Our customers run three-axis vertical mills and re-clamp the part for every angled face. We want a two-axis tilting rotary table that fastens to the mill's table and gives it the two missing axes.

1. Volume is 300 a year. Cost to make, motors included, should stay under EUR 9,000.
2. It carries parts with fixtures of up to 30 kg. A round part 420 mm across must turn freely with the platter level. One 280 mm across and 100 mm high must also pass through the full tilt.
3. Tilt at least 105° each way from level. The platter turns without end. Both axes reach 70°/s.
4. Driven torque for contouring: 120 Nm at the platter and 180 Nm at the tilt axis, after the table's own weight is held.
5. For indexed cuts, hold 120 Nm at the platter and 240 Nm in tilt.
6. Play at either axis no more than 45 arc-seconds at delivery. It must be possible to take up wear without new parts.
7. If power or air fails, the work must not swing down. A slipping or broken tilt drive must raise an alarm.
8. Existing fixtures need a platter at least 140 mm across, slots for 14 mm T-nuts, and a central 38.1 mm bore at least 120 mm deep.
9. The mill has 16 mm T-slots. The tilt axis may be at most 270 mm above its table, and the platter face level with the axis or up to 10 mm below.
10. Total mass up to 230 kg. Space is 1,200 mm long and 400 mm front to back, including everything that swings, but not the work or the cables.
11. The mill's control has two spare 230 V servo axes of up to 1.5 kW each. Shop air is 6.9 bar.
12. It works two shifts a day in flood coolant and chips.

**Design reasoning**

**What the tilt axis has to hold**

Tilt is the harder axis. The tilting body carries the platter's drive below the axis, and I estimate that its own weight takes up to 45 Nm. The tilt drive therefore needs 180 + 45 = 225 Nm. I design for 203 Nm at the work, so the gear may see 248 Nm. The platter is designed for 136 Nm and a 36 kg load.

**Two uprights instead of an overhung arm**

An arm on one upright leaves the front open. But a 420 mm part puts the platter's centre at least 210 mm from the upright, so a 30 kg part alone gives 294 N × 0.21 m = 62 Nm of bending, and the arm's weight adds more. I choose a cradle between two uprights, which share the load. The cheeks stand 464 mm apart, and their screw heads and dowels are sunk.

The uprights are separate castings on a base, and the cradle is lowered between them. The drive upright is dowelled. The support upright stands on a 0.5 mm shim and is moved into line.

**Keeping the cradle off the mill's table**

A motor in line with the platter's worm is simplest. A 140 mm motor on the cradle's side would reach 227 mm out and 135 mm below the axis, a swing radius of 265 mm. Even with the axis at the permitted 270 mm, that leaves 5 mm for a base.

I lay the motor beside the worm, inside the cradle, and join them by a belt. The largest radius is now 185 mm, at the belt cover. With the axis at 241.3 mm and the base's trough floor at 48.5 mm, 7.8 mm stays clear. The platter face lies 3 mm below the axis.

**A worm that is hard to drive back**

Direct torque motors have no play, but they let go without power, and two of this size work against the price. A one-start worm with a 3.4° lead angle resists being driven back.

At a friction of 0.1 the mesh passes tan 3.4° / tan 9.5° = 35.5%. Directly on the 63:1 worm, the tilt motor would need 225 / (63 × 0.355) = 10 Nm. A 2:1 toothed belt brings this to about 5.2 Nm with its own loss, within a 6 Nm motor on an 80 mm flange. The platter gets a 4 Nm motor. The total ratio is 126:1, so 80°/s needs 1,680 rpm.

The wheel's pitch radius is 56.8 mm, so 248 Nm is a tooth force of 4.4 kN. The worm is nitrided 31CrMoV9, its flanks polished instead of ground to save cost. It runs on aluminium bronze in oil. A back-to-back pair of 7204 bearings takes its thrust, and a 6004 floats at the belt end.

**Taking up play by turning a sleeve**

A worm with two leads can be shifted to remove play, but it needs special grinding. A sprung worm gives way when the cut reverses. I put each worm 1 mm off centre in a round ductile iron carrier. Its slotted flange turns 8° each way, which moves the worm 0.14 mm toward or away from the wheel. That changes the play by 2 × 0.14 × tan 20° = 0.10 mm at the teeth, where 45 arc-seconds is only 0.012 mm. Four screws then clamp it.

**Brakes that do not push on the bearings**

Holding cuts on the worm alone would hammer its teeth. Each spindle therefore carries a 0.6 mm spring steel disc, with 0.15 mm free on each side. A ring piston of 150 and 92 mm diameter pinches it against a fixed cover. At 6.9 bar it pushes with 11,020 mm² × 0.69 = 7.6 kN, of which I estimate 6.3 kN remains beyond return spring and seals. The thin disc bends to the cover, so the clamping force returns to the casting.

At a friction of 0.17, two faces at 72 mm radius hold 2 × 0.17 × 6,300 × 0.072 = 154 Nm. The platter has one brake. Tilt has one at each end, 308 Nm together, joined by a steel air tube.

**Leads that twist on the tilt axis**

Cables looped outside the cradle would hang in the chips. I take them through the drive-side spindle, which has a 34 mm bore. About 240 mm of the bundle lies free on the tilt axis and takes the twist. Pins stop the cradle at ±121°. Nothing electrical turns with the platter, so it can turn without end.

An angle encoder on the opposite trunnion reads the tilt directly. If it disagrees with the motor, the control can raise the alarm.

**The platter and its fixtures**

The platter is 42CrMo4, 160 mm across, with six T-slots open at the rim so that chips can leave. The 38.1 mm bore continues into the spindle. A 168 mm skirt runs 0.5 mm above the deck to shed chips.

**What 300 a year asks of the shapes**

- **Base, uprights and cradle** are sand-cast iron, stress relieved and machined. Weldments save the patterns but need long seams and thick blocks for the bearing bores. The base and cradle castings have draft and machining stock; the uprights' are not in the model yet and must be drawn before patterns are made.
- **Spindles and platter** are turned, hardened and ground.
- **Worm wheels** have a throat that wraps the worm. Our hobber cannot plunge one, so they are milled on five axes.
- **Enclosures** are laser-cut, bent and welded sheet, with thicker frames where lids need threads.

**Bought parts**

Servomotors, encoder, belts, seals, valves, air fittings and screws are standard. Each spindle runs in two 6013 ball bearings. A crossed-roller ring would be shorter, but the price aim favours ball bearings.

**Putting it together**

1. Fit wheels and bearings to the spindles.
2. Build the cradle and both uprights as units, screwing each worm into its wheel and setting the play.
3. Dowel the drive upright to the base and set the support upright loosely on its shim.
4. Lower the cradle, then shim, dowel and screw its cheeks to the spindle discs. Bring the support upright into line and tighten it.
5. Fit boxes, tilt motor, encoder, air and cables.
6. Close the rotary brake and the covers, fill with oil and store the home positions.

**Check against the brief**

1. Cost: not costed. Parts, labour and motors with brakes must be priced against the EUR 9,000 before release. Ball bearings, standard servos and polished worms serve it. Milling the wheels works against it: at an estimated 138 minutes each, 600 wheels take 1,380 hours a year.
2. Load: met. With the platter upright and the load's centre 100 mm off its face, 36 kg puts 353 N × 212 / 52 = 1.4 kN on a 6013 bearing, which stands about 25 kN at rest. The 420 mm part: met, with 464 mm between cheeks. The 280 × 100 mm part: met, since it sweeps a 170 mm radius and 192 mm is free. A 420 mm part can tilt only about 64° before it meets the base. That is the price of the low axis.
3. Tilt: met, ±120°. Endless rotation: met. Speed: met, 80°/s takes 1,680 rpm, and the slower motor gives its 1,250 W and 6 Nm at 1,990 rpm.
4. Driven torque: to be tested. If worm and belt pass 34%, the platter gets 4 × 126 × 0.34 = 171 Nm, and tilt 6 × 126 × 0.34 − 45 = 212 Nm.
5. Holding torque: to be tested. The platter needs a friction of 0.13, and tilt 0.16 with the cradle's weight. Discs flooded with oil, at 0.1, would hold only about 90 Nm each, so weep holes drain what passes the oil seals.
6. Play: to be tested at assembly. Adjustment without new parts: met.
7. Holding without power or air: not met yet. The brakes release without air, and the worm holds only while mesh friction stays above about 0.06. Vibration could make it creep. The model that follows has servomotors without brakes, so before release both must get a built-in one that a spring closes when the power goes; if only the air fails, the powered motors hold. These longer, dearer motors change the cradle, its swing, the motor box and the leads, and their brakes must hold an off-centre load with power and air shut off. Alarm: to be tested. The encoder gives the reading, but the mill's control has to compare it with the motor's.
8. Fixtures: met, with a 160 mm platter, 14 mm slots and 135 mm of bore through platter and spindle.
9. Mill: met, with 15.86 mm keys, the axis at 241.3 mm and the face 3 mm below it.
10. Mass: met, at an estimated 202 kg. Space: to be checked again with the longer motors; as drawn, it is 1,056 mm long and about 363 mm front to back with the swing.
11. Supply: met, with 1 kW and 1.25 kW motors and brakes sized at 6.9 bar.
12. Coolant and chips: to be tested. Lip seals, gaskets and sealant close the drives, brakes and boxes, all but the brakes' weep holes and a 3 mm drain in the motor box's floor: the test must show that no coolant reaches the discs or the tilt motor there, even with the cradle tilted. Two shifts a day: not shown. Tooth stress and wear, bearing life, the heat of the enclosed motors and the life of the twisting leads have still to be worked out, then proven in an endurance run.

design.py (build123d, millimetres) builds the pieces and their assembly, and ends with product, the parts list, where each made piece names the folder of its shop programs. Its other words: bodies: what moves as one, the first standing still; joins: how the copies of a body hold; joints: a tree, each at 0 in the pose drawn; stops: copies that meet at the end of a range; couples: gears, screws, belts and cables; springs: their two ends; order: each copy with the way it comes from, and how far; show: about six seconds of the product at work; stands: false if it is held, hung or bolted down; mounted: what a wall, door or bench holds; bends: pressed aside as the other moves; part_of: the larger machine; carries: the load of its use; yearly: how many are made in a year; spec: the ratings, loads, sizes and flows of such a product; harnesses: wires and cables with their ends, holds and runs, cut to length; fills: oil, gas, sand, potting or vacuum in a vessel, not drawn. Part 1 of 3:

FILE: design.py
"""Two-axis trunnion table: 160 mm platter, +-120 deg tilt, 126:1 belt and worm drives, air brakes."""
from dataclasses import dataclass
from math import acos, asin, cos, degrees, pi, radians, sin, sqrt, tan

from build123d import *


# ---------------------------------------------------------------- sizes
AXIS_Z, TILT, TILT_MAX = 241.3, 90, 121                  # tilt axis; tilt as drawn; the stop pins, 1 deg past the working travel
HALF, INNER, LENGTH = 87.5, 282, 115                     # castings' half width; uprights' inner face and length
OUTER, JOINT_Z, TOP_Z = INNER + LENGTH, 117, 333
ABOVE, BELOW = TOP_Z - AXIS_Z, AXIS_Z - JOINT_Z
STOCK, DRAFT, CORED_D, PLUG_SEAT = 5, 1, 52, 12          # machining stock, degrees of draft, cored hole, depth of its plugs
BEAM_Z, ARCH_Z, ARCH_X, FOOT_X = 54.5, 18.5, 245, 278
TROUGH, TROUGH_Z = (-276, 276, -50, 50, 20), 48.5        # milled into the beam, 8 below the belt cover's swing
TRAY_X, TRAY_L, TRAY_W, TRAY_Z, KEEL_Z = 120, 200, 70, 41, 7   # two drained pockets in it take the chips; a keel stiffens it
LUG_X, LUG_Y, LUG_Z = 352, -168, 90
KEY_W, KEY_L, KEY_H, KEY_X, KEY_SLOT = 15.86, 30, 10, 340, 15.88   # for a 16 mm table slot
CRADLE_X, CHEEK_X, CHEEK_R, DECK, BELLY = 271.5, 232, 90, -40, -150   # cradle, from the tilt axis
CHEEK_FILLET, CHEEK_GRIP, CHEEK_SEAT_D, CHEEK_SEAT_X = 20, 26.9, 17.5, 246
BAY_X, BAY_HALF, BAY_ROOF = (96, 258), 75.5, -50         # bays under the panels
PLATTER_D, PLATTER_H, PLATTER_Z, PILOT, NOSE_H = 160, 36.5, -3, 38.1, 5.5
SKIRT_D, SKIRT_Z = 168, -28                              # sheds chips, 0.5 above the deck
SLOTS, SLOT_W, SLOT_HEAD, SLOT_HEAD_H, SLOT_DEPTH, SLOT_END = 6, 14, 24, 9.5, 23.5, 42   # T-slot 14

# Each spindle is measured along z from its brake face, with x toward the worm
BRAKE_Z, WORM_Z = -142.5, -95                            # rotary brake face and worm in the cradle
BEARING_BORE, BEARING_D, BEARING_W, SHOULDER, RELIEF_D = 65, 100, 18, 72, 90   # bearing 6013
SEAL_D, SEAL_W, THROAT, CHAMBER = 75, 8, 67, 120
FRONT_AT, ROTARY_REAR, TILT_REAR = 18.5, 70.5, 88       # where the bearings begin
ROTARY_WHEEL, TILT_WHEEL = WORM_Z - BRAKE_Z, 58
ROTARY_END, TILT_END, TRUNNION_END = PLATTER_Z - PLATTER_H + NOSE_H - BRAKE_Z, 143, 122
COLLAR_D, COLLAR_W, HOLLOW, SPIGOT_D, SPIGOT_H = 99, 10, 34, 42, 4
STUB_D, STUB_NUT, STUB_END = 20, 168, 178                # seat of the scale, M20 x 1 thread
FIT, PIN_FIT = 0.02, 0.01                                # play of a pilot; grip of a pin
JOURNAL, BEARING_SEAT, WHEEL_SEAT = BEARING_BORE + PIN_FIT, BEARING_D + FIT, SHOULDER + 2 * FIT   # k5; H7, where the outer ring slides; tight
DOWEL_SLOT, EDGE_BREAK = 1, 0.5                          # a dowel's slot is so much longer than wide; chamfer on the castings' cut edges
SHIM = 0.5                                               # picked at assembly: 2 kN of preload, brake gaps, cradle's length, support's height
CAP_D, CAP_T, CAP_LAND, PLATE_W, PLATE_T = 150, 10, 125.4, 160, 16.5
HUB_D, HUB_Z, PISTON_D, RIM_D, CYLINDER_Z, LEAD_IN, LEAD_IN_ANGLE = 92, 3, 150, 139, 12, 0.6, 20
DISC_Z, DISC_D, DISC_T, STROKE = -0.5, 149, 0.6, 0.3     # the brake disc runs midway between piston and cover
CLAMP_Z = DISC_Z - DISC_T
ANVIL_Z, FREE_Z = CLAMP_Z - STROKE / 2, CLAMP_Z - 0.6
SPRING_T, PRELOAD, SPRING_SLOTS, SPRING_SLOT_W, SPRING_SLOT_ARC, SPRING_ROWS = 0.8, 0.4, 6, 6, 27, (58, 48)
ROTARY_DISC_D, ROTARY_BACK, TILT_BACK, TILT_COVER_T, DISC_BORE = 164, -10.3, -10, 9.5, 30
DISC_ROOM, DISC_ROOM_Z = ROTARY_DISC_D + 3, BELLY - BRAKE_Z
ROTARY_SEAL, TILT_SEAL = (70, 78, 5), (105, 120, 7)      # lip seals that keep coolant off the brakes
STOP_R, STOP_D, STOP_L, STOP_PROUD, TRACK_W, TRACK_Z = 83, 12, 20, 5.5, 14, -4.5

# Worm drives are measured along z from the mesh toward the belt
MODULE, TEETH, PRESSURE, CENTRES, WHEEL_W, BACKLASH = 1.8, 63, 20, 72, 18, 0.04
WORM_D = 30.4
HELIX = degrees(asin(MODULE / WORM_D))
LEAD = pi * MODULE / cos(radians(HELIX))
WHEEL_D = TEETH * LEAD / pi
THREAD_L, WORM_BODY, WORM_JOURNAL, WORM_SEAT, SHAFT_D = 44, 25, 20, 20.01, 19
THRUST_Z, NUT_Z, WORM_START, FLOAT_Z, SEAT_Z, WORM_END = -52, -80, -90, 66, 94.5, 124
CARRIER_D, CARRIER_BORE, ECCENTRIC, FLANGE_D, FLANGE_T, SWING = 58, 39, 1, 86, 10, 8
THRUST_D, THRUST_W, FLOAT_D, FLOAT_W = 47, 14, 42, 12    # a matched pair of 7204, back to back; a floating 6004
RING_D, RING_PITCH, RING_W, RING_BORE = 50, 1.5, 12, 40
CARRIER_END, WINDOW_X, WINDOW_L, WORM_CAP_H = 79, -8, 96, 20
WORM_SEAL, FLANGE_GLAND = (20, 52, 7), (63.4, 1.5)       # both in the casting: lip seal at the belt, O-ring under the carrier's flange
BELT_PITCH, BELT_W, SMALL_TEETH, LARGE_TEETH, CORD = 5, 15, 22, 44, 0.57   # 5M belts, 635 and 425 long
ROTARY_SPAN, TILT_SPAN, PULLEY_Z, PULLEY_W, PULLEY_HUB, PULLEY_L = 234.3, 128.8, 98, 16, 33, 26
GAP_D, GAP_DEPTH, TIP_R = 3.4, 2.1, 0.5                  # 5M groove
MOUNT_T, MOTOR_W, MOTOR_LS, MOTOR_SPIGOT = 6, 80, (140, 180), 70           # servo 80 flange; rotary and tilt
FEATHER_W, FEATHER_L, FEATHER_Z, KEYSEAT_AT, KEYWAY_TO = 6, 20, 111, 6, 12.3   # keyed shaft 19

# Sheet work
COVER_T, BOX_T, FRAME_T, LID_T, PANEL_T, GUARD_T, BRACKET_T = 1.5, 2, 4, 3, 2, 1.2, 2.5
GASKET_T, GASKET_GAP, RIM, INSET = 1, 0.8, 12, 7
BOX_END, BOX_FRONT, BOX_REAR, SCALE_END, SIDE = -550, -120, 148, 500, 89
SCALE_OUTLINE = [(SIDE, TOP_Z), (-SIDE, TOP_Z), (-SIDE, 212), (-165, 62), (-165, 2), (-95, 2), (-40, 90), (SIDE, 90)]
HOOD_HALF, HOOD_RIM, HOOD_H = 54, 11, 48                 # belt cover
BLOCK_H, BLOCK_X, BLOCK_ZS, BLOCK_FLOOR, PASS_X, PASS_D = 33, -461, (267, 170), 9.5, -14, 30
CABLE_D, CABLE_GRIP, SADDLE_X, SADDLE_T, SADDLE_H = 9, 8.6, 18.5, 6, 13     # cable clamp in a junction block
STAY_X, BUNDLE_D = -518, 8                               # where the cradle's leads are tied on the tilt axis
BLOCK_OUTLINE = [(-43, -31), (21, -31), (43, -22), (43, 22), (21, 31), (-43, 31)]
CONDUIT_X, CONDUIT_Z, CONDUIT_W, CONDUIT_T, CONDUIT_CAP_H, CONDUIT_ROOF = 450, 288, 68, 6, 22, 2.5
GUARD_L, GUARD_Y, GUARD_Z = 496, -114, 41
TUBE_D, TUBE_WALL, TUBE_R, TUBE_Y, TUBE_Z = 6, 1, 18, -108, 36
PORT_UP, DRIVE_PORT, SUPPORT_PORT, RELIEF_PORT, GALLERY_Y = 60, 105, 84, 26, 35
VALVE_X, VALVE_Y, HOME_Z, SENSOR_L, SENSOR_TAIL, PORT_SEAT = -525, -42, 136, 21, 20, 16

X, Y, Z = Vector(1, 0, 0), Vector(0, 1, 0), Vector(0, 0, 1)
UP, DOWN = (Align.CENTER, Align.CENTER, Align.MIN), (Align.CENTER, Align.CENTER, Align.MAX)
G18, G14, G12 = 9.73, 13.16, 20.96                       # pipe threads G1/8, G1/4, G1/2
PITCH = {3: 0.5, 4: 0.7, 5: 0.8, 6: 1, 8: 1.25, 10: 1.5, G18: 0.907, G14: 1.337, G12: 1.814}
CLEAR = {3: 3.2, 4: 4.5, 5: 5.5, 6: 6.6, 8: 9, 10: 11}


# ---------------------------------------------------------------- hole patterns
@dataclass
class Holes:
    """Like holes: mouths, the way out of the metal, diameter and depth; thread length, counterbore (d, depth)."""
    at: list
    out: Vector
    d: float
    depth: float
    thread: float = 0
    seat: tuple = ()
    ream: bool = False
    fine: float = 0

    @property
    def pitch(self):
        return self.fine or PITCH[self.d]

    @property
    def drill(self):
        core = self.d - self.pitch if self.thread else self.d
        return core if self.ream else round(core + 0.01, 1) if core < 13 else round(2 * core) / 2

    def places(self, lift=0):
        return [Plane(Vector(p) + self.out * lift, z_dir=self.out).location for p in self.at]

    def through(self, thickness, seat=(), gap=0):
        """The clearance holes of the piece that is screwed on here."""
        return Holes([Vector(p) + self.out * (gap + thickness) for p in self.at], self.out, CLEAR[self.d], thickness, seat=seat)


def polar(r, angle):
    return r * cos(radians(angle)), r * sin(radians(angle))


def circle_of(d, count, z, start=0):
    return [(*polar(d / 2, start + 360 * i / count), z) for i in range(count)]


def both(*values):
    return [s * v for v in values for s in (-1, 1)]


# spindles and brakes
HUB_TAPS = Holes(circle_of(82, 18, HUB_Z), -Z, 3, 6.6, 5.5)
PISTON_TAPS = Holes(circle_of(129.5, 12, HUB_Z - PRELOAD), -Z, 3, 6.9, 5.8)
ROTARY_COVER_TAPS = Holes(circle_of(159, 4, 0, 20) + circle_of(159, 4, 0, 70), -Z, 4, 13, 10)
TILT_COVER_TAPS = Holes(circle_of(163, 12, 0, 15), -Z, 4, 12, 9.5)
ROTARY_WEEPS = Holes(circle_of(130, 2, DISC_ROOM_Z, 90), -Z, 3, FREE_Z - DISC_ROOM_Z)
TILT_WEEP = Holes([(73.5, 0, -TILT_COVER_T)], -Z, 3, ANVIL_Z + TILT_COVER_T)
JACKING = Holes([(x, y, ROTARY_BACK) for x in both(34) for y in both(83)], -Z, 4, 2.5, 2.5)
ROTARY_DISC_TAPS = Holes(circle_of(52, 16, DISC_Z), -Z, 4, 14, 11)
TILT_DISC_TAPS = Holes(circle_of(52, 12, DISC_Z), -Z, 6, 15, 11)
PLATTER_TAPS = Holes(circle_of(52, SLOTS, ROTARY_END, 30), Z, 6, 15, 11)
PLATTER_HOLES = Holes([(x, y, 0) for x, y, _ in PLATTER_TAPS.at], Z, 6.6, PLATTER_H - NOSE_H, seat=(11, 10))
SPINDLE_DOWEL = Holes([(26, 0, ROTARY_END)], Z, 8, 11.1, ream=True)
PLATTER_DOWEL = Holes([(x, y, NOSE_H - PLATTER_H) for x, y, _ in SPINDLE_DOWEL.at], -Z, 8 + FIT, 5.2, ream=True)
PLATTER_MARK = Holes([(*polar(73.8, 150), -PLATTER_H)], -Z, 10, 3)
TILT_MARK = Holes([(-JOURNAL / 2, 0, HOME_Z)], -X, 9, 4)
WHEEL_HOLES = Holes(circle_of(87, 10, -WHEEL_W / 2), -Z, 6.6, WHEEL_W, seat=(11, 7))
CHEEK_TAPS = Holes(circle_of(76, 5, TILT_BACK, 180), -Z, 8, FREE_Z - TILT_BACK, FREE_Z - TILT_BACK)
CHEEK_DOWELS = Holes([(*polar(38, a), TILT_BACK) for a in both(72)], -Z, 8, 7, ream=True)
CAP_TAPS = Holes(circle_of(137, 6, LENGTH), Z, 6, 16, 13)
SCALE_TAPS = Holes(circle_of(100, 4, LENGTH + CAP_T, 45), Z, 5, 14, 11.5)
PLATE_TAPS = Holes([(x, y, PLATE_T) for x in both(38) for y in both(73.5)], -Z, 5, 14, 11)
PLATE_PORT = Holes([(-70, -9, PLATE_T)], Z, 5, PLATE_T - CYLINDER_Z, PLATE_T - CYLINDER_Z)
# worm drives
WORM_CAP_HOLES = Holes(circle_of(72, 4, WORM_CAP_H, 45), Z, 5.5, WORM_CAP_H, seat=(9.5, 9))
DRAIN = Holes([(0, 0, WORM_CAP_H)], Z, G14, WORM_CAP_H, 13)
TOMMY = Holes([(-FLANGE_D / 2, 0, -HALF - FLANGE_T / 2)], -X, 5, 7)
RING_PINS = Holes(circle_of(44.4, 2, 0), -Z, 2.5, 4)
MOTOR_TAPS = Holes(circle_of(90, 4, MOUNT_T, 45), Z, 6, MOUNT_T, MOUNT_T)
SET_SCREW = Holes([(0, PULLEY_HUB / 2, 21.8)], Y, 5, 8, 8)
ROTARY_SLOTS = [(x, y) for x in both(50) for y in both(30)]
TILT_SLOTS = [(x - TILT_SPAN, y) for x, half in ((-32, 30), (47, 14)) for y in both(half)]   # clear of belt and pulley
# uprights: x points down, z outward
FOOT_TAPS = Holes([(BELOW, y, z) for y in both(52) for z in (15, 100)], X, 10, 27, 23)
FOOT_DOWELS = Holes([(BELOW, 0, z) for z in (15, 100)], X, 10, 16, ream=True)
SUMP = Holes([(91.5, 30, 0)], -Z, G14, 54, 13)
BOX_TAPS = Holes([(x, y, LENGTH) for x in both(78) for y in both(66)], Z, 5, 13, 10)
TOP_TAPS = Holes([(-ABOVE, y, z) for y in both(74) for z in (9, 106)], -X, 4, 11, 8)
FILLER = Holes([(-ABOVE, 0, TILT_WHEEL)], -X, G14, 34, 13)
LIFTING = Holes([(-ABOVE, -48, TILT_WHEEL)], -X, 10, 22, 18)
INLET = Holes([(-PORT_UP, 62, LENGTH)], Z, 5, 9, 6)
EARTH_TAP = Holes([(42, 77, LENGTH)], Z, 5, 13, 10)
DRIVE_TAPS = Holes([(x, HALF, z) for x in (-72, 116) for z in (8, 107)], Y, 4, 11, 8)
FRONT_TAPS = Holes([(x, -HALF, z) for x in (-70, 46, 101) for z in (8, 93)], -Y, 4, 11, 8)
REAR_TAPS = Holes([(x, HALF, z) for x in (-74, 47, 112) for z in (9, 107)] + [(x, HALF, TILT_WHEEL) for x in (-62, 2)], Y, 4, 11, 8)
SIGHT = Holes([(-30, HALF, TILT_WHEEL)], Y, G12, 44, 13)
DRIVE_PORTS = Holes([(-PORT_UP, HALF, DRIVE_PORT)], Y, G18, 12, 9)
SUPPORT_PORTS = Holes([(-PORT_UP, -HALF, z) for z in (SUPPORT_PORT, RELIEF_PORT)], -Y, G18, 12, 9)
TILT_MOUNT_TAPS = Holes([(CENTRES + y, -HALF, TILT_WHEEL + TILT_SPAN + x) for x, y in TILT_SLOTS], -Y, 5, 15, 12)
# base
BASE_HOLES = Holes([(x, y, 0) for _, y, z in FOOT_TAPS.at for x in both(INNER + z)], -Z, 11, JOINT_Z, seat=(18, 47))
KEY_TAPS = Holes([(x, 0, KEY_H / 2) for x in both(KEY_X)], -Z, 6, 18, 15)
KEY_HOLE = Holes([(0, 0, KEY_H)], Z, 6.6, KEY_H, seat=(11, 6.5))
GUARD_TAPS = Holes([(x, -HALF, 48) for x in (-241, 0, 241)], -Y, 4, 12, 9)
ANCHOR_TAPS = Holes([(x, -HALF, 27) for x in both(225)], -Y, 4, 12, 9)                    # for the conduit, behind the guard
# cradle
PANEL_HOLES = [(x, y) for x in (104, 172, 241) for y in both(81.5)] + [(265.5, y) for y in (-63, 0, 63)] + [(87, y) for y in both(30, 67)]
TEST_HOLE, NOTCH_HALF = (225, 39), 20                    # for the leak test; the notch leads to sensor and brake
PANEL_TAPS = Holes([(s * x, s * y, BELLY) for s in (1, -1) for x, y in PANEL_HOLES], -Z, 4, 11, 8.5)
HOOD_HOLES = Holes([(62.5 * i, -48, HOOD_H) for i in range(-4, 5)] + [(x, 48, HOOD_H) for x in both(44, 62.5, 125, 187.5, 250)]
                   + [(x, y, HOOD_H) for x in both(265.5) for y in both(20)], Z, 4.5, HOOD_H, seat=(8, HOOD_H - 9))
ROTARY_MOUNT_TAPS = Holes([(CENTRES - ROTARY_SPAN + x, HALF, WORM_Z + y) for x, y in ROTARY_SLOTS], Y, 5, 17, 12)
CRADLE_SIGHT = Holes([(-30, -HALF, WORM_Z)], -Y, G12, 44, 13)
CRADLE_FILLER = Holes([(5, -HALF, WORM_Z)], -Y, G14, 31, 13)
SENSOR_TAP = Holes([(-73.8, 9, DECK - SENSOR_L)], -Z, 8, SENSOR_L, SENSOR_L, fine=1)   # sensor M8, flush with the deck
# Only a twist drill gets between the cheeks: its cone is the seat of a spherical washer
CHEEK_SEATS = [Holes([(s * (CHEEK_X - CHEEK_FILLET), y, -x) for x, y, _ in CHEEK_TAPS.at], -s * X, CHEEK_SEAT_D, CHEEK_SEAT_X - CHEEK_X + CHEEK_FILLET)
               for s in (-1, 1)]
DECK_TAPS = Holes([(100, y, DECK) for y in both(43)], Z, 8, 18, 14)
STOP_HOLES = [Holes([(s * CRADLE_X, 0, -STOP_R)], s * X, STOP_D - FIT, 16, ream=True) for s in (-1, 1)]
# enclosures and junction blocks
BELT_LID_HOLES = [(x, y) for x in (-126.5, 0, 126.5) for y in both(101)] + [(x, y) for x in both(126.5) for y in both(34)]
CABLE_LID_HOLES = [(x, y) for x in both(69.5) for y in (-82, 0, 82)] + [(x, y) for x in both(44) for y in both(101)]
SCALE_LID_HOLES = ([(SIDE - INSET, z) for z in (320, 266, 212, 158, 104)] + [(y, TOP_Z - INSET) for y in both(40)]
                   + [(INSET - SIDE, z) for z in (320, 266, 214)]
                   + [(-107, 161), (-133, 110), (-158, 58), (-156, 9), (-100, 9), (-72, 52), (-36, 97), (30, 97)])
BLOCK_HOLES = Holes([(x, y, BLOCK_H) for x in (-36, 14) for y in both(25)], Z, 4.5, BLOCK_H, seat=(8, 7.2))
BLOCK_TAPS = Holes([(x, 0, BLOCK_H) for x in (-36.5, 31)], Z, 4, 11, 8)
BLOCK_GLANDS = Holes([(43, y, 16) for y in both(11)], X, CABLE_D + 2, 21, seat=(15, 14))
SADDLE_TAP, BLOCK_EARTH = (Holes([(x, 0, BLOCK_FLOOR)], Z, 4, BLOCK_FLOOR, BLOCK_FLOOR) for x in (SADDLE_X, 7.5))
CONDUIT_BOLTS = [(x, y) for x in both(23) for y in both(23)]
CONDUIT_TAPS = Holes([(x, 0, CONDUIT_T) for x in both(27)], Z, 4, CONDUIT_T, CONDUIT_T)
CONDUIT_ENTRY = Holes([(0, 1 - CONDUIT_W / 2, CONDUIT_T + CONDUIT_CAP_H / 2)], -Y, 16, 18)
VALVE_TAPS = Holes([(0, y, 0) for y in both(25)], -Z, 4, 9)
VALVE_PORTS = Holes([(0, y, 0) for y in both(10)], -Z, G18, 10)   # supply and exhaust, both through the floor of the box
BRACKET_Y = JOURNAL / 2 + 1 + SENSOR_L
BRACKET_TAP = Holes([(0, BRACKET_Y, HOME_Z)], Y, 8, BRACKET_T, BRACKET_T, fine=1)   # sensor M8


def wheel_taps(wheel_at):
    return Holes([(x, y, wheel_at + WHEEL_W / 2) for x, y, _ in WHEEL_HOLES.at], -Z, 6, COLLAR_W, COLLAR_W)


def carrier_holes(at, out):
    """For a worm through the point at: its carrier's bore, off centre along z and open toward out, the flange's screws, the seal's seat."""
    mouth = Vector(at) + out * HALF - Z * out.Y * ECCENTRIC
    return (Holes([mouth], out, CARRIER_D, HALF + CARRIER_END + 1, seat=FLANGE_GLAND),
            Holes([mouth + (x, 0, y) for x, y, _ in WORM_CAP_HOLES.at], out, 5, 14, 11),
            Holes([Vector(at) - out * HALF], -out, WORM_SEAL[1], HALF - CARRIER_END))


ROTARY_CARRIER, TILT_CARRIER = carrier_holes((CENTRES, 0, WORM_Z), -Y), carrier_holes((CENTRES, 0, TILT_WHEEL), Y)


def base_holes():
    """Only the drive housing is dowelled: the support is shimmed and shifted into line with it, and then screwed tight."""
    dowels = Holes([(-INNER - z, 0, JOINT_Z) for *_, z in FOOT_DOWELS.at], Z, 10 - PIN_FIT, 16, ream=True)
    hold_down = Holes([(x, 0, TROUGH_Z) for x in both(258)], Z, 15.5, TROUGH_Z, seat=(32, 18.5))   # M14 stud and nut of a T-slot 16
    drains = Holes([(x, 0, TRAY_Z) for x in both(TRAY_X)], Z, 20, TRAY_Z)
    return [BASE_HOLES, KEY_TAPS, GUARD_TAPS, ANCHOR_TAPS, dowels, hold_down, drains]


def upright_holes(ports):
    """What both uprights have, with the air galleries from their ports to the brake cylinder."""
    side = ports.out.Y
    cross = Holes([(x, y - side * ports.depth, z) for x, y, z in ports.at], ports.out, 5, HALF - ports.depth - GALLERY_Y)
    along = Holes([(-PORT_UP, side * GALLERY_Y, CYLINDER_Z)], -Z, 9.8, ports.at[0][2] - CYLINDER_Z + 3)
    return [HUB_TAPS, CAP_TAPS, BOX_TAPS, FOOT_TAPS, TILT_COVER_TAPS, TOP_TAPS, FILLER, LIFTING, SIGHT, along, ports, cross]


def drive_holes():
    return upright_holes(DRIVE_PORTS) + [INLET, EARTH_TAP, DRIVE_TAPS, TILT_MOUNT_TAPS, TILT_CARRIER[1]]


def support_holes():
    return upright_holes(SUPPORT_PORTS) + [FRONT_TAPS, REAR_TAPS, SUMP]


def cradle_holes():
    cheeks = [Holes([(s * CRADLE_X, y, -x) for x, y, _ in like.at], s * X, d, CRADLE_X - CHEEK_X + CHEEK_FILLET / 2, ream=like.ream)
              for s in (-1, 1) for like, d in ((CHEEK_TAPS, CLEAR[8]), (CHEEK_DOWELS, 8 - PIN_FIT))]
    plate = Holes([(x, y, z + BRAKE_Z) for x, y, z in PLATE_TAPS.at], -Z, 5, PLATE_TAPS.depth, PLATE_TAPS.thread)
    hood = Holes([(x, HALF, WORM_Z - y) for x, y, _ in HOOD_HOLES.at], Y, 4, 9.5, 7.5)
    return cheeks + STOP_HOLES + [plate, ROTARY_CARRIER[1], hood, PANEL_TAPS, ROTARY_MOUNT_TAPS, CRADLE_SIGHT, CRADLE_FILLER, SENSOR_TAP, DECK_TAPS]


# ---------------------------------------------------------------- features
def drill(*patterns):
    cutters = []
    for h in patterns:
        tool = Solid.make_cylinder(h.drill / 2, h.depth, Plane((0, 0, 0), z_dir=-Z))
        for d, depth in ([(h.d, h.thread)] if h.thread else []) + ([h.seat] if h.seat else []):
            tool += Solid.make_cylinder(d / 2, depth, Plane((0, 0, 0), z_dir=-Z))
        cutters += [tool.moved(place) for place in h.places()]
    add(cutters, mode=Mode.SUBTRACT)


def steps(start, *lands):
    """The (r, z) corners of a stepped shaft or bore; each land is (diameter, where it ends)."""
    starts = [start] + [end for _, end in lands]
    return [(d / 2, z) for (d, end), begin in zip(lands, starts) for z in (begin, end)]


def turned(outside, inside=None, mode=Mode.ADD):
    inside = inside or [(0, outside[0][1]), (0, outside[-1][1])]
    revolve(Face(Wire.make_polygon([(r, 0, z) for r, z in outside + inside[::-1]])), Axis.Z, mode=mode)


def cut(plane, sketch, depth):
    extrude(plane * sketch, depth, dir=-plane.z_dir, mode=Mode.SUBTRACT)


def rounded(x0, x1, y0, y1, r):
    with BuildSketch(mode=Mode.PRIVATE) as s:
        with Locations(((x0 + x1) / 2, (y0 + y1) / 2)):
            RectangleRounded(abs(x1 - x0), abs(y1 - y0), r)
    return s.sketch


def arc_slot(middle, swing, width):
    with BuildSketch(mode=Mode.PRIVATE) as s:
        SlotArc(Edge.make_three_point_arc(*[middle.rotate(Axis.Z, a) for a in (-swing, 0, swing)]), width)
    return s.sketch


def dowel_slot(dowels):
    first, second = map(Vector, dowels.at)
    with BuildSketch(Plane(second, second - first, dowels.out), mode=Mode.PRIVATE) as s:
        SlotCenterToCenter(DOWEL_SLOT, dowels.d + PIN_FIT)
    return s.sketch


def hole_and_slot(dowels):
    """One dowel locates in a round hole, the other in a slot along their line, so that their distance may stray"""
    drill(dowels)
    extrude(dowel_slot(dowels), dowels.depth, dir=-dowels.out, mode=Mode.SUBTRACT)


def plate(outline, thickness, *holes):
    """A flat piece on z = 0; holes are (diameter, places)."""
    with BuildPart() as p:
        with BuildSketch():
            add(outline)
            for d, places in holes:
                with Locations(*places):
                    Circle(d / 2, mode=Mode.SUBTRACT)
        extrude(amount=thickness)
    return p.part


@dataclass
class Fold:
    """Sheet bent with an inside radius of one thickness: its middle line on a plane, and its width."""
    plane: Plane
    line: list
    thickness: float
    width: float

    def solid(self):
        with BuildPart(mode=Mode.PRIVATE) as p:
            with BuildSketch(self.plane):
                with BuildLine(mode=Mode.PRIVATE) as middle:
                    FilletPolyline(self.line, radius=1.5 * self.thickness)
                trace(middle.edges(), self.thickness)
            extrude(amount=self.width, dir=self.plane.z_dir)
        return p.part


def inset(corners, by):
    """The corners of an anticlockwise polygon, with each side moved inward."""
    points = [Vector(q) for q in corners]
    normals = [Z.cross(b - a).normalized() for a, b in zip(points, points[1:] + points[:1])]
    return [q + (normals[i - 1] + n) * by / (1 + normals[i - 1].dot(n)) for i, (q, n) in enumerate(zip(points, normals))]


def ring(bore, outside, width):
    with BuildPart() as p:
        turned(steps(0, (outside, width)), steps(0, (bore, width)))
    return p.part


# Bores as (diameter, where it ends): lip, shaft seal, relief for the inner ring, shim and bearing
FRONT_BORES = [(THROAT, FRONT_AT - 1 - SEAL_W), (SEAL_D, FRONT_AT - 1), (RELIEF_D, FRONT_AT - SHIM), (BEARING_SEAT, FRONT_AT + BEARING_W)]
UPRIGHT_BORES = FRONT_BORES + [(CHAMBER, LENGTH - 1.5), (CAP_LAND, LENGTH)]


def rear_bores(at, end):
    back = at + BEARING_W
    return [(BEARING_SEAT, back + SHIM), (RELIEF_D, back + 1), (SEAL_D, back + 1 + SEAL_W), (THROAT, end)]


CRADLE_BORES = [(d, z + BRAKE_Z) for d, z in [(CAP_LAND, PLATE_T + 1.5), (CHAMBER, ROTARY_REAR)] + rear_bores(ROTARY_REAR, DECK - BRAKE_Z)]
# Milled rooms of the cradle: face, then (x0, x1, y0, y1, corner radius) on it, and depth
UNDERSIDE = Plane((0, 0, BELLY), X, -Z)
CRADLE_ROOMS = [
    (UNDERSIDE, (*both(PLATE_W / 2 + 0.3, PLATE_W / 2 + 0.3), 5.5), BRAKE_Z + PLATE_T - BELLY),   # brake plate
    (UNDERSIDE, (-115, -65, *both(NOTCH_HALF), 8.5), SENSOR_TAP.at[0][2] - BELLY),                # sensor and brake hose
    (Plane((CENTRES - ROTARY_SPAN, HALF, WORM_Z), X, Y), (-43, 43, -41, 41, 5.5), 22),            # motor
    (Plane((-CRADLE_X, 0, 0), Z, -X), (-44, 14, -11, 11, 8.5), 28),                               # wires, from the tilt spindle
    (UNDERSIDE, (-255, -235, -11, 11, 9.5), 118)]                                                 # and on into the motor bay


RUN_IN = LEAD_IN / tan(radians(LEAD_IN_ANGLE))           # each wall of a brake cylinder leads its O-ring in
CYLINDER_WALL = [(PISTON_D / 2 + LEAD_IN, 0), *steps(RUN_IN, (PISTON_D, CYLINDER_Z))]
HUB_WALL = [(HUB_D / 2 - LEAD_IN, HUB_Z), *steps(HUB_Z + RUN_IN, (HUB_D, CYLINDER_Z))]


def brake_cylinder():
    turned(CYLINDER_WALL, [(0, 0), (0, HUB_Z), *HUB_WALL], Mode.SUBTRACT)


# ---------------------------------------------------------------- castings
BASE_POCKETS = [(TROUGH, TROUGH_Z)] + [((x - TRAY_L / 2, x + TRAY_L / 2, *both(TRAY_W / 2), 25), TRAY_Z) for x in both(TRAY_X)]


def base_casting():
    end, top = OUTER + STOCK, JOINT_Z + STOCK
    half = [(ARCH_X, ARCH_Z), (FOOT_X + 6, -STOCK), (end, -STOCK), (end, top), (INNER - 1.5, top), (INNER - 1.5, BEAM_Z)]
    with BuildPart() as p:
        with BuildSketch(Plane.XZ) as s:
            Polygon(*half, *[(-x, z) for x, z in half[::-1]], align=None)
            fillet([v for v in s.vertices() if ARCH_Z - 1 < v.Y < BEAM_Z + 1], 24)
        extrude(amount=HALF, taper=DRAFT)
        fillet(p.faces().sort_by(Axis.Y)[0].edges(), 2.5)
        with BuildSketch(Plane.XZ):                              # keel, and pads under the hold-down bolts
            add(rounded(*both(ARCH_X + 10), KEEL_Z, ARCH_Z + 8, 4))
            add([rounded(s * (ARCH_X - 3), s * (FOOT_X + 12), -STOCK, ARCH_Z + 8, 4) for s in (-1, 1)])
        extrude(amount=50, taper=DRAFT)
        with BuildSketch(Plane.XZ.offset(HALF)):                 # pockets for toe clamps
            with Locations(*[(x, 34) for x in both(311)]):
                SlotOverall(55, 22)
        extrude(amount=-18, taper=3, mode=Mode.SUBTRACT)
        fillet(p.edges(Select.LAST).group_by(Axis.Y)[-1], 4)
        mirror(about=Plane.XZ)
        with BuildSketch(Plane.XZ.offset(HALF - 3)):             # lug that shields the scale box
            add(rounded(LUG_X - 1.5, end - 1.6, 1.6 - STOCK, LUG_Z + 1.5, 2))
        extrude(amount=3 - LUG_Y - HALF, taper=DRAFT)
        with BuildSketch(Plane.YZ):
            Polygon((LUG_Y, LUG_Z - 26), (LUG_Y + 24, LUG_Z + 6), (LUG_Y, LUG_Z + 6), align=None)
        extrude(amount=end, mode=Mode.SUBTRACT)
    return p.part


def base_edges(part):
    """The cut edges that a hand meets: round both ends, the trough and its pockets."""
    ends = part.faces().filter_by(Plane.YZ).sort_by(Axis.X)
    floor = part.faces().filter_by(Plane.XY).group_by(Axis.Z).group(TROUGH_Z)[0]
    walls = part.faces().filter_by(lambda f: set(f.edges()) & set(floor.outer_wire().edges()))
    rim = walls.edges().filter_by(lambda e: e.bounding_box().min.Z > TROUGH_Z + 1)
    return ends[0].edges() + ends[-1].edges() + rim + floor.inner_wires().edges()


def make_base():
    with BuildPart() as p:
        add(base_casting())
        Box(2 * OUTER, -4 * LUG_Y, JOINT_Z, align=UP, mode=Mode.INTERSECT)
        Box(2 * OUTER, KEY_SLOT, KEY_H, mode=Mode.SUBTRACT)
        with Locations((OUTER, 0, JOINT_Z)):                     # room for the foot shim
            Box(OUTER, 4 * HALF, 2 * SHIM, mode=Mode.SUBTRACT)
        for outline, floor in BASE_POCKETS:
            cut(Plane.XY.offset(JOINT_Z), rounded(*outline), JOINT_Z - floor)
        chamfer(base_edges(p.part), EDGE_BREAK)
        drill(*base_holes())
    return p.part


def make_foot_shim():
    return plate(rounded(0, LENGTH, -HALF, HALF, 2), SHIM, (CLEAR[10], [(z, y) for _, y, z in FOOT_TAPS.at]))


def upright():
    with BuildPart() as p:
        with Locations(((BELOW - ABOVE) / 2, 0)):
            Box(ABOVE + BELOW, 2 * HALF, LENGTH, align=UP)
        turned(steps(0, *UPRIGHT_BORES), mode=Mode.SUBTRACT)
        brake_cylinder()
    return p.part


def make_drive_housing():
    with BuildPart() as p:
        add(upright())
        drill(*TILT_CARRIER[::2], *drive_holes())
        hole_and_slot(FOOT_DOWELS)
    return p.part


CORE_PLUGS = [Plane((CENTRES, s * (HALF - PLUG_SEAT), TILT_WHEEL - ECCENTRIC), z_dir=s * Y).location for s in (-1, 1)]


def make_support_housing():
    with BuildPart() as p:
        add(upright())
        with Locations((CENTRES, 0, LENGTH / 2)):                # the worm's cored hole, shut by two cup plugs
            Cylinder(CORED_D / 2, 2 * HALF, rotation=(90, 0, 0), mode=Mode.SUBTRACT)
        with Locations(*CORE_PLUGS):
            Cylinder(CARRIER_D / 2, PLUG_SEAT, align=UP, mode=Mode.SUBTRACT)
        drill(*support_holes())
    return p.part


def cradle_casting(stock=0):
    """stock: what is left on the deck and the cheeks' inner faces."""
    end, side, bottom, slope = CRADLE_X + STOCK, HALF + STOCK, BELLY - 3, tan(radians(DRAFT))
    low, high = slope * (DECK - bottom), slope * (CHEEK_R + 1 - DECK)
    half = [(end - low, bottom), (end, DECK), (end - high, CHEEK_R + 1), (CHEEK_X - stock, CHEEK_R + 1), (CHEEK_X - 2 * stock, DECK + stock)]
    y, z = polar(CHEEK_R, 4)
    with BuildPart() as p:
        with BuildSketch(Plane.XZ) as s:
            Polygon(*half, *[(-x, z) for x, z in half[::-1]], align=None)
            fillet([v for v in s.vertices() if abs(v.X) < CHEEK_X + 1 and v.Y < 0], CHEEK_FILLET - 2 * stock)
        extrude(amount=side + 1, both=True)
        with BuildSketch(Plane.YZ):
            with BuildLine():
                Polyline((-y, z), (-side, DECK), (low - side, bottom), (side - low, bottom), (side, DECK), (y, z))
                ThreePointArc((y, z), (0, CHEEK_R), (-y, z))
            make_face()
        extrude(amount=end + 1, both=True, mode=Mode.INTERSECT)
        with BuildSketch(Plane.XY.offset(bottom)):               # motor bay; the other stops short of the worm
            add(rounded(-BAY_X[1], -BAY_X[0], -BAY_HALF, BAY_HALF, 10))
            add(rounded(BAY_X[0] + 14, BAY_X[1], -BAY_HALF, BAY_HALF, 10))
        extrude(amount=BAY_ROOF - bottom, taper=1.5, mode=Mode.SUBTRACT)
        fillet(p.edges().filter_by_position(Axis.Z, BAY_ROOF - 0.01, BAY_ROOF + 0.01), 4)
    return p.part


def make_cradle():
    with BuildPart() as p:
        add(cradle_casting())
        with Locations((0, 0, BELLY)):
            Box(2 * CRADLE_X, 2 * HALF, 300, align=UP, mode=Mode.INTERSECT)
        outside = p.edges().filter_by(lambda e: abs(e.center().X) > CRADLE_X - 1 or abs(e.center().Y) > HALF - 1)
        chamfer(outside.filter_by_position(Axis.Z, BELLY - 1, CHEEK_FILLET / 2) + p.edges().group_by(Axis.Z)[-1], EDGE_BREAK)   # body and cheeks
        turned(steps(BELLY, *CRADLE_BORES), mode=Mode.SUBTRACT)
        for face, room, depth in CRADLE_ROOMS:
            cut(face, rounded(*room), depth)
        drill(*ROTARY_CARRIER[::2], *cradle_holes(), *CHEEK_SEATS)
        with Locations(*[at for h in CHEEK_SEATS for at in h.places(-h.depth)]):
            Cone(CHEEK_SEAT_D / 2 - 5, CHEEK_SEAT_D / 2, 3, align=DOWN, mode=Mode.SUBTRACT)
        mouths = p.edges().filter_by(lambda e: e.is_closed and e.length > 3 * CHEEK_SEAT_D and CHEEK_X - CHEEK_FILLET < abs(e.center().X) < CHEEK_X + 1)
        chamfer(mouths, EDGE_BREAK)
    return p.part


def faceted(*levels):
    """A loft through rectangles with cut corners: (z, half length, half width, corner)."""
    with BuildPart(mode=Mode.PRIVATE) as p:
        for z, x, y, corner in levels:
            with BuildSketch(Plane.XY.offset(z)) as s:
                Rectangle(2 * x, 2 * y)
                chamfer(s.vertices(), corner)
        loft(ruled=True)
    return p.part


def belt_cover_body(stock=0):
    rim = [(z, CRADLE_X - z * tan(radians(2)), HOOD_HALF - z * tan(radians(2)), 2) for z in (-stock, HOOD_RIM)]
    return faceted(*rim, (HOOD_H, 246, 30, 8))


def belt_cover_room(stock=0):
    room = faceted((-stock, 261, 42, 4), (21, 258.5, 41.2, 4), (HOOD_H - 5, 243, 27, 8))
    with BuildPart(mode=Mode.PRIVATE) as p:
        add(room)
        fillet(p.edges().group_by(Axis.Z)[-1], 4)
    return p.part


def make_belt_cover():
    with BuildPart() as p:
        add(belt_cover_body())
        add(belt_cover_room(), mode=Mode.SUBTRACT)
        drill(HOOD_HOLES)
    return p.part


DAM = (-BAY_X[0], -PLATE_W / 2 - 0.03, *both(NOTCH_HALF - 0.03), 0.2)


def make_notch_filler():
    """Walls the motor bay off from the brake, and carries the panel's gasket over the notch"""
    with BuildPart() as p:
        extrude(Pos(0, 0, BELLY) * rounded(*DAM), BRAKE_Z + PLATE_T - BELLY)
    return p.part


def make_key():
    with BuildPart() as p:
        Box(KEY_L, KEY_W, KEY_H, align=UP)
        drill(KEY_HOLE)
    return p.part


# ---------------------------------------------------------------- spindles and brakes
def spindle_lands(wheel_at, rear, end):
    seat = wheel_at + WHEEL_W / 2
    return [(JOURNAL, FRONT_AT + BEARING_W), (WHEEL_SEAT, seat), (COLLAR_D, seat + COLLAR_W), (SHOULDER, rear), (JOURNAL, end)]


def led_in(profile, c=1):
    """A shaft's profile with a chamfer at each end."""
    (r0, z0), (r1, z1) = profile[0], profile[-1]
    return [(r0 - c, z0), (r0, z0 + c), *profile[1:-1], (r1, z1 - c), (r1 - c, z1)]


RECESS = (SPIGOT_D, DISC_Z + SPIGOT_H + 1)
ROTARY_SPINDLE = led_in(steps(DISC_Z, *spindle_lands(ROTARY_WHEEL, ROTARY_REAR, ROTARY_END))), steps(DISC_Z, RECESS, (PILOT, ROTARY_END))
TILT_SPINDLE = led_in(steps(DISC_Z, *spindle_lands(TILT_WHEEL, TILT_REAR, TILT_END))), steps(DISC_Z, RECESS, (HOLLOW, TILT_END))
TRUNNION = (led_in(steps(DISC_Z, (JOURNAL, FRONT_AT + BEARING_W), (SHOULDER, TILT_REAR), (JOURNAL, TRUNNION_END)))
            + steps(TRUNNION_END, (STUB_D, STUB_END - 1)) + [(STUB_D / 2 - 1, STUB_END)], steps(DISC_Z, RECESS, (HOLLOW, 100), (10, STUB_END)))
PLATTER = (led_in(steps(-PLATTER_H, (SKIRT_D, 1.5 - PLATTER_H)) + steps(SKIRT_Z, (PLATTER_D, 0)), 0.5),
           steps(-PLATTER_H, (JOURNAL + FIT, NOSE_H - PLATTER_H), (PILOT, 0)))
BEARING_CAP = (led_in(steps(TILT_REAR, (CHAMBER - FIT, LENGTH), (CAP_D, LENGTH + CAP_T)), 0.5),
               steps(TILT_REAR, *rear_bores(TILT_REAR, LENGTH + CAP_T)))
# At 6.9 bar a piston gives 6.3 kN beyond spring and seals. Its rim bends the disc 0.15 onto the cover, which takes the force back to
# the casting, so the bearings feel 50 N. Two faces at r 72 hold 150 Nm at a friction of 0.17, and 270 Nm when quite dry.
# The piston's land carries the spring, and air gets under its relieved back
PISTON = (steps(DISC_Z + STROKE / 2, (PISTON_D - 0.2, CYLINDER_Z - 0.5), (104, CYLINDER_Z)),
          steps(DISC_Z + STROKE / 2, (RIM_D, HUB_Z - PRELOAD), (122, HUB_Z + 0.6), (HUB_D + 0.2, CYLINDER_Z)))
PISTON_GROOVE = (6, 3.15, 2.2)                           # start, width, depth: 12% squeeze, for moving air seals


def shaft(section, *patterns):
    with BuildPart() as p:
        turned(*section)
        drill(*patterns)
    return p.part


def make_rotary_spindle():
    return shaft(ROTARY_SPINDLE, ROTARY_DISC_TAPS, wheel_taps(ROTARY_WHEEL), PLATTER_TAPS, SPINDLE_DOWEL)


def make_tilt_spindle():
    return shaft(TILT_SPINDLE, TILT_DISC_TAPS, wheel_taps(TILT_WHEEL), TILT_MARK)


def make_trunnion():
    return shaft(TRUNNION, TILT_DISC_TAPS)


def make_platter():
    with BuildPart() as p:
        turned(*PLATTER)
        for width, height in ((SLOT_W, SLOT_DEPTH), (SLOT_HEAD, SLOT_HEAD_H)):
            with BuildSketch(Plane.XY.offset(-SLOT_DEPTH)):
                with PolarLocations(SLOT_END + 25, SLOTS):
                    SlotCenterToCenter(50, width)
            extrude(amount=height, mode=Mode.SUBTRACT)
        drill(PLATTER_HOLES, PLATTER_MARK, PLATTER_DOWEL)
    return p.part


PLATE_SPIGOT = (CHAMBER - FIT, 28), (112, FRONT_AT + BEARING_W)   # stepped to clear the worm
CAP_HOLES, PLATE_HOLES = CAP_TAPS.through(CAP_T), PLATE_TAPS.through(PLATE_T, (9.5, 5.5))
ROTARY_DISC_HOLES = ROTARY_DISC_TAPS.through(CLAMP_Z - ROTARY_BACK, (7.5, 3.2), DISC_T)
TILT_DISC_HOLES = TILT_DISC_TAPS.through(CLAMP_Z - TILT_BACK, (10.5, 6.1), DISC_T)
ROTARY_COVER_HOLES, TILT_COVER_HOLES = ROTARY_COVER_TAPS.through(-DISC_ROOM_Z, (7.5, 4.2)), TILT_COVER_TAPS.through(TILT_COVER_T, (8, 7.2))


def make_bearing_cap():
    return shaft(BEARING_CAP, CAP_HOLES, SCALE_TAPS)


def brake_plate_outline():
    return rounded(*both(PLATE_W / 2, PLATE_W / 2), 6)


def make_brake_plate():
    with BuildPart() as p:
        extrude(brake_plate_outline(), PLATE_T)
        turned(steps(PLATE_T, *PLATE_SPIGOT))
        turned(steps(0, *FRONT_BORES), mode=Mode.SUBTRACT)
        brake_cylinder()
        drill(HUB_TAPS, PLATE_HOLES, PLATE_PORT, ROTARY_COVER_TAPS)
    return p.part


def make_brake_piston():
    z, width, depth = PISTON_GROOVE
    with BuildPart() as p:
        turned(*PISTON)
        turned(steps(z, (PISTON_D, z + width)), steps(z, (PISTON_D - 2 * depth, z + width)), Mode.SUBTRACT)
        turned(steps(z, (HUB_D + 2 * depth, z + width)), mode=Mode.SUBTRACT)
        drill(PISTON_TAPS)
    return p.part


def make_brake_spring():
    """It flexes between two staggered rows of slots, carries the piston's torque without play, and pulls it back
    with 900 N, falling to 470; the piston's seals drag 340 N"""
    slots = [arc_slot(Vector(polar(r, 180 * row / SPRING_SLOTS)), SPRING_SLOT_ARC / 2, SPRING_SLOT_W) for row, r in enumerate(SPRING_ROWS)]
    with BuildSketch() as s:
        Circle(68.5)
        Circle(35, mode=Mode.SUBTRACT)
        with PolarLocations(0, SPRING_SLOTS):
            add(slots, mode=Mode.SUBTRACT)
    return plate(s.sketch, SPRING_T, (CLEAR[3], [q[:2] for q in HUB_TAPS.at + PISTON_TAPS.at]))


def brake_disc(taps):
    """Clamped on the spindle's end; what the oil seal weeps drops through its windows"""
    return plate(Circle(DISC_D / 2), DISC_T, (SPIGOT_D + 0.2, [(0, 0)]), (CLEAR[taps.d], [q[:2] for q in taps.at]), (10, circle_of(84, 12, 0)))


def make_rotary_brake_disc():
    return brake_disc(ROTARY_DISC_TAPS)


def make_tilt_brake_disc():
    return brake_disc(TILT_DISC_TAPS)


DISC_NOSE = (BEARING_BORE - 2, CLAMP_Z), (SPIGOT_D - FIT, DISC_Z + SPIGOT_H)
ROTARY_DISC = (led_in(steps(ROTARY_BACK, (ROTARY_DISC_D, DISC_ROOM_Z - 0.5), (ROTARY_SEAL[0], FREE_Z - 1))
                      + [(ROTARY_SEAL[0] / 2 - LEAD_IN, FREE_Z)] + steps(FREE_Z, *DISC_NOSE), 0.5),
               steps(ROTARY_BACK, (SPIGOT_D, ROTARY_BACK + 3), (PILOT, DISC_Z + SPIGOT_H)))
TILT_DISC = (led_in(steps(TILT_BACK, (TILT_SEAL[0], FREE_Z - 1)) + [(TILT_SEAL[0] / 2 - LEAD_IN, FREE_Z)] + steps(FREE_Z, *DISC_NOSE), 0.5),
             steps(TILT_BACK, (DISC_BORE, DISC_Z + SPIGOT_H)))


def make_rotary_disc():
    return shaft(ROTARY_DISC, ROTARY_DISC_HOLES)


def make_tilt_disc():
    with BuildPart() as p:
        turned(*TILT_DISC)
        drill(TILT_DISC_HOLES, CHEEK_TAPS)
        hole_and_slot(CHEEK_DOWELS)
    return p.part


def cover_bores(back, seal):
    """Seal seat, its shoulder, relief, and the land against which the brake disc is pinched"""
    return (seal[1], back + seal[2]), (seal[0] + 2, FREE_Z), (RIM_D, ANVIL_Z), (DISC_D + 2, 0)


ROTARY_COVER_BORE = steps(ROTARY_BACK, (DISC_ROOM, DISC_ROOM_Z), *cover_bores(DISC_ROOM_Z, ROTARY_SEAL))
TILT_COVER = led_in(steps(-TILT_COVER_T, (2 * HALF, 0)), 0.5), steps(-TILT_COVER_T, *cover_bores(-TILT_COVER_T, TILT_SEAL))
TRACK = TILT_MAX - degrees((TRACK_W - STOP_D) / 2 / STOP_R)


def rotary_cover_outline():
    return rounded(*both(PLATE_W / 2, HALF), 2)


def make_rotary_brake_cover():
    """Its lips lie over the cradle's walls; screws in their holes jack it off its sealant."""
    with BuildPart() as p:
        extrude(brake_plate_outline(), ROTARY_BACK)
        extrude(Pos(0, 0, ROTARY_BACK) * rotary_cover_outline(), JACKING.depth)
        turned(ROTARY_COVER_BORE, mode=Mode.SUBTRACT)
        drill(ROTARY_COVER_HOLES, ROTARY_WEEPS, JACKING)
    return p.part


def stop_track():
    return arc_slot(Vector(STOP_R, 0), TRACK, TRACK_W)          # for the cradle's overtravel pin


def make_tilt_brake_cover():
    with BuildPart() as p:
        turned(*TILT_COVER)
        cut(Plane.XY.offset(TRACK_Z), stop_track(), TILT_COVER_T)
        drill(TILT_COVER_HOLES, TILT_WEEP)
    return p.part


def make_cheek_shim():
    return plate(Circle(TILT_SEAL[0] / 2 - 0.5), SHIM, (DISC_BORE, [(0, 0)]), (CLEAR[8], [q[:2] for q in CHEEK_TAPS.at + CHEEK_DOWELS.at]))


# ---------------------------------------------------------------- worm drives
WHEEL_BORE = [(SHOULDER / 2 + 0.6, -WHEEL_W / 2), *steps(0.6 - WHEEL_W / 2, (SHOULDER, WHEEL_W / 2 - 0.6)), (SHOULDER / 2 + 0.6, WHEEL_W / 2)]


def gap_section(z):
    """A tooth gap at the height z: what the worm's thread sweeps out there; the radius is taken 1.5 over, which crowns the teeth."""
    r, worm_r, slope = WHEEL_D / 2, WORM_D / 2 + 1.5, tan(radians(PRESSURE))
    rise = worm_r * tan(radians(HELIX))

    def touch(side, height):
        radius = worm_r + height * MODULE
        reach = sqrt(radius ** 2 - z ** 2)
        along = side * (gap_width(-height * MODULE) + BACKLASH) / 2 + rise * asin(z / radius)
        y = side and (reach - worm_r) / (side * slope * reach / radius + rise * z / radius ** 2)
        return Vector(r + worm_r - reach, y, z).rotate(Axis.Z, degrees((along - y) / r))

    left, right = ([touch(side, height) for height in (-1.1, -0.5, 0, 0.6, 1.25)] for side in (-1, 1))
    return Wire([Edge.make_spline(left), Edge.make_three_point_arc(left[-1], touch(0, 1.25), right[-1]),
                 Edge.make_spline(right[::-1]), Edge.make_line(right[0], left[0])])


WHEEL_BLANK = steps(-WHEEL_W / 2, (WHEEL_D + 2 * MODULE, WHEEL_W / 2)), WHEEL_BORE


def make_worm_wheel():
    """Throated teeth that wrap the worm"""
    gap = Solid.make_loft([gap_section((WHEEL_W + 1) * i / 6) for i in range(-3, 4)])
    with BuildPart() as p:
        turned(*WHEEL_BLANK)
        with PolarLocations(0, TEETH):
            add(gap, mode=Mode.SUBTRACT)
        drill(WHEEL_HOLES)
    return p.part


WORM = led_in(steps(WORM_START, (WORM_SEAT, THRUST_Z), (WORM_BODY, -THREAD_L / 2), (WORM_D + 2 * MODULE, THREAD_L / 2),
                    (WORM_BODY, FLOAT_Z), (WORM_SEAT, SEAT_Z), (SHAFT_D, WORM_END)), 0.7)
NUT_RELIEF = (NUT_Z - 1, 2, 18.4)                        # start, width, diameter


def gap_width(above_pitch):
    return LEAD / 2 + 2 * above_pitch * tan(radians(PRESSURE))


def keyseat(z):
    with BuildSketch(Plane((KEYSEAT_AT, 0, z), Z, X), mode=Mode.PRIVATE) as s:
        SlotOverall(FEATHER_L, FEATHER_W)
    return s.sketch

def make_worm():
    """One start; the flanks are not ground but nitrided, which needs no quench, and polished"""
    z, width, d = NUT_RELIEF
    with BuildPart() as p:
        turned(WORM, [(1.7, WORM_START), (0, WORM_START + 3), (0, WORM_END - 3), (1.7, WORM_END)])   # with centre holes
        turned(steps(z, (WORM_BODY, z + width)), steps(z, (d, z + width)), Mode.SUBTRACT)
        extrude(keyseat(FEATHER_Z), FEATHER_W, mode=Mode.SUBTRACT)
        with BuildSketch(Plane.XZ):
            Polygon(*[(WORM_D / 2 + h * MODULE, s * gap_width(h * MODULE) / 2) for h, s in ((-1.25, -1), (1.2, -1), (1.2, 1), (-1.25, 1))], align=None)
        groove = sweep(path=Edge.make_helix(LEAD, LEAD, WORM_D / 2), is_frenet=True, mode=Mode.PRIVATE)
        for turn in range(-5, 5):
            add(Pos(0, 0, turn * LEAD) * groove, mode=Mode.SUBTRACT)
    return p.part


MOUTH = -HALF - FLANGE_T
CARRIER = (led_in(steps(MOUTH, (FLANGE_D, -HALF), (CARRIER_D - 0.04, CARRIER_END)), 0.5),
           steps(MOUTH, (59.6, MOUTH + 1.5), (RING_D, NUT_Z - 3), (RING_D + 0.6, NUT_Z + 1), (THRUST_D, THRUST_Z),
                 (CARRIER_BORE, FLOAT_Z - 1), (FLOAT_D, CARRIER_END)))


def flange_slots():
    return [arc_slot(Vector(x, y), SWING, 6) for x, y, _ in WORM_CAP_HOLES.at]


def make_worm_carrier():
    """Its bore is off centre: turning it in the flange's slots sets the backlash"""
    with BuildPart() as p:
        turned(CARRIER[0])
        with BuildPart(mode=Mode.PRIVATE) as bore:
            turned(CARRIER[1])
        add(Pos(0, ECCENTRIC) * bore.part, mode=Mode.SUBTRACT)
        with Locations((WINDOW_X - 15, 0)):
            Box(30, CARRIER_D, WINDOW_L, mode=Mode.SUBTRACT)
        for slot in flange_slots():
            cut(Plane.XY.offset(-HALF), slot, FLANGE_T)
        drill(TOMMY)
    return p.part


CARRIER_RING = led_in(steps(0, (RING_D, RING_W))), steps(0, (RING_BORE, RING_W))   # M50 x 1.5
WORM_CAP = [(FLANGE_D / 2, 0), (FLANGE_D / 2, 11), (33, WORM_CAP_H)]


def make_carrier_ring():
    return shaft(CARRIER_RING, RING_PINS)


def make_worm_cap():
    return shaft([WORM_CAP], WORM_CAP_HOLES, DRAIN)


def pulley_d(teeth):
    return BELT_PITCH * teeth / pi - 2 * CORD


def pulley_section(teeth, stock):
    """Each has one flange; the two of a belt guide it from opposite sides. Both hubs face outward, where a key reaches their screws."""
    rim, flange, hub = (pulley_d(teeth) + stock, PULLEY_W), round(pulley_d(teeth) + 5), (PULLEY_HUB, PULLEY_L)
    outside = steps(0, rim, (flange, PULLEY_W + 1.5), hub) if teeth == SMALL_TEETH else steps(-3.5, (flange, 0), rim, hub)
    return outside, steps(outside[0][1], (SHAFT_D + FIT, PULLEY_L))


def gap_circle(teeth):
    return pulley_d(teeth) - 2 * GAP_DEPTH + GAP_D


def pulley(teeth):
    with BuildPart() as p:
        with BuildSketch() as s:
            Circle(pulley_d(teeth) / 2)
            with PolarLocations(gap_circle(teeth) / 2, teeth):
                Circle(GAP_D / 2, mode=Mode.SUBTRACT)
            fillet(s.vertices(), TIP_R)
            Circle(SHAFT_D / 2 + 1, mode=Mode.SUBTRACT)
        extrude(amount=PULLEY_W)
        turned(*pulley_section(teeth, -3 * GAP_DEPTH))
        Box(KEYWAY_TO, FEATHER_W, 2 * PULLEY_L, align=(Align.MIN, Align.CENTER, Align.CENTER), mode=Mode.SUBTRACT)
        drill(SET_SCREW)
    return p.part


def make_motor_pulley():
    return pulley(SMALL_TEETH)


def make_worm_pulley():
    return pulley(LARGE_TEETH)
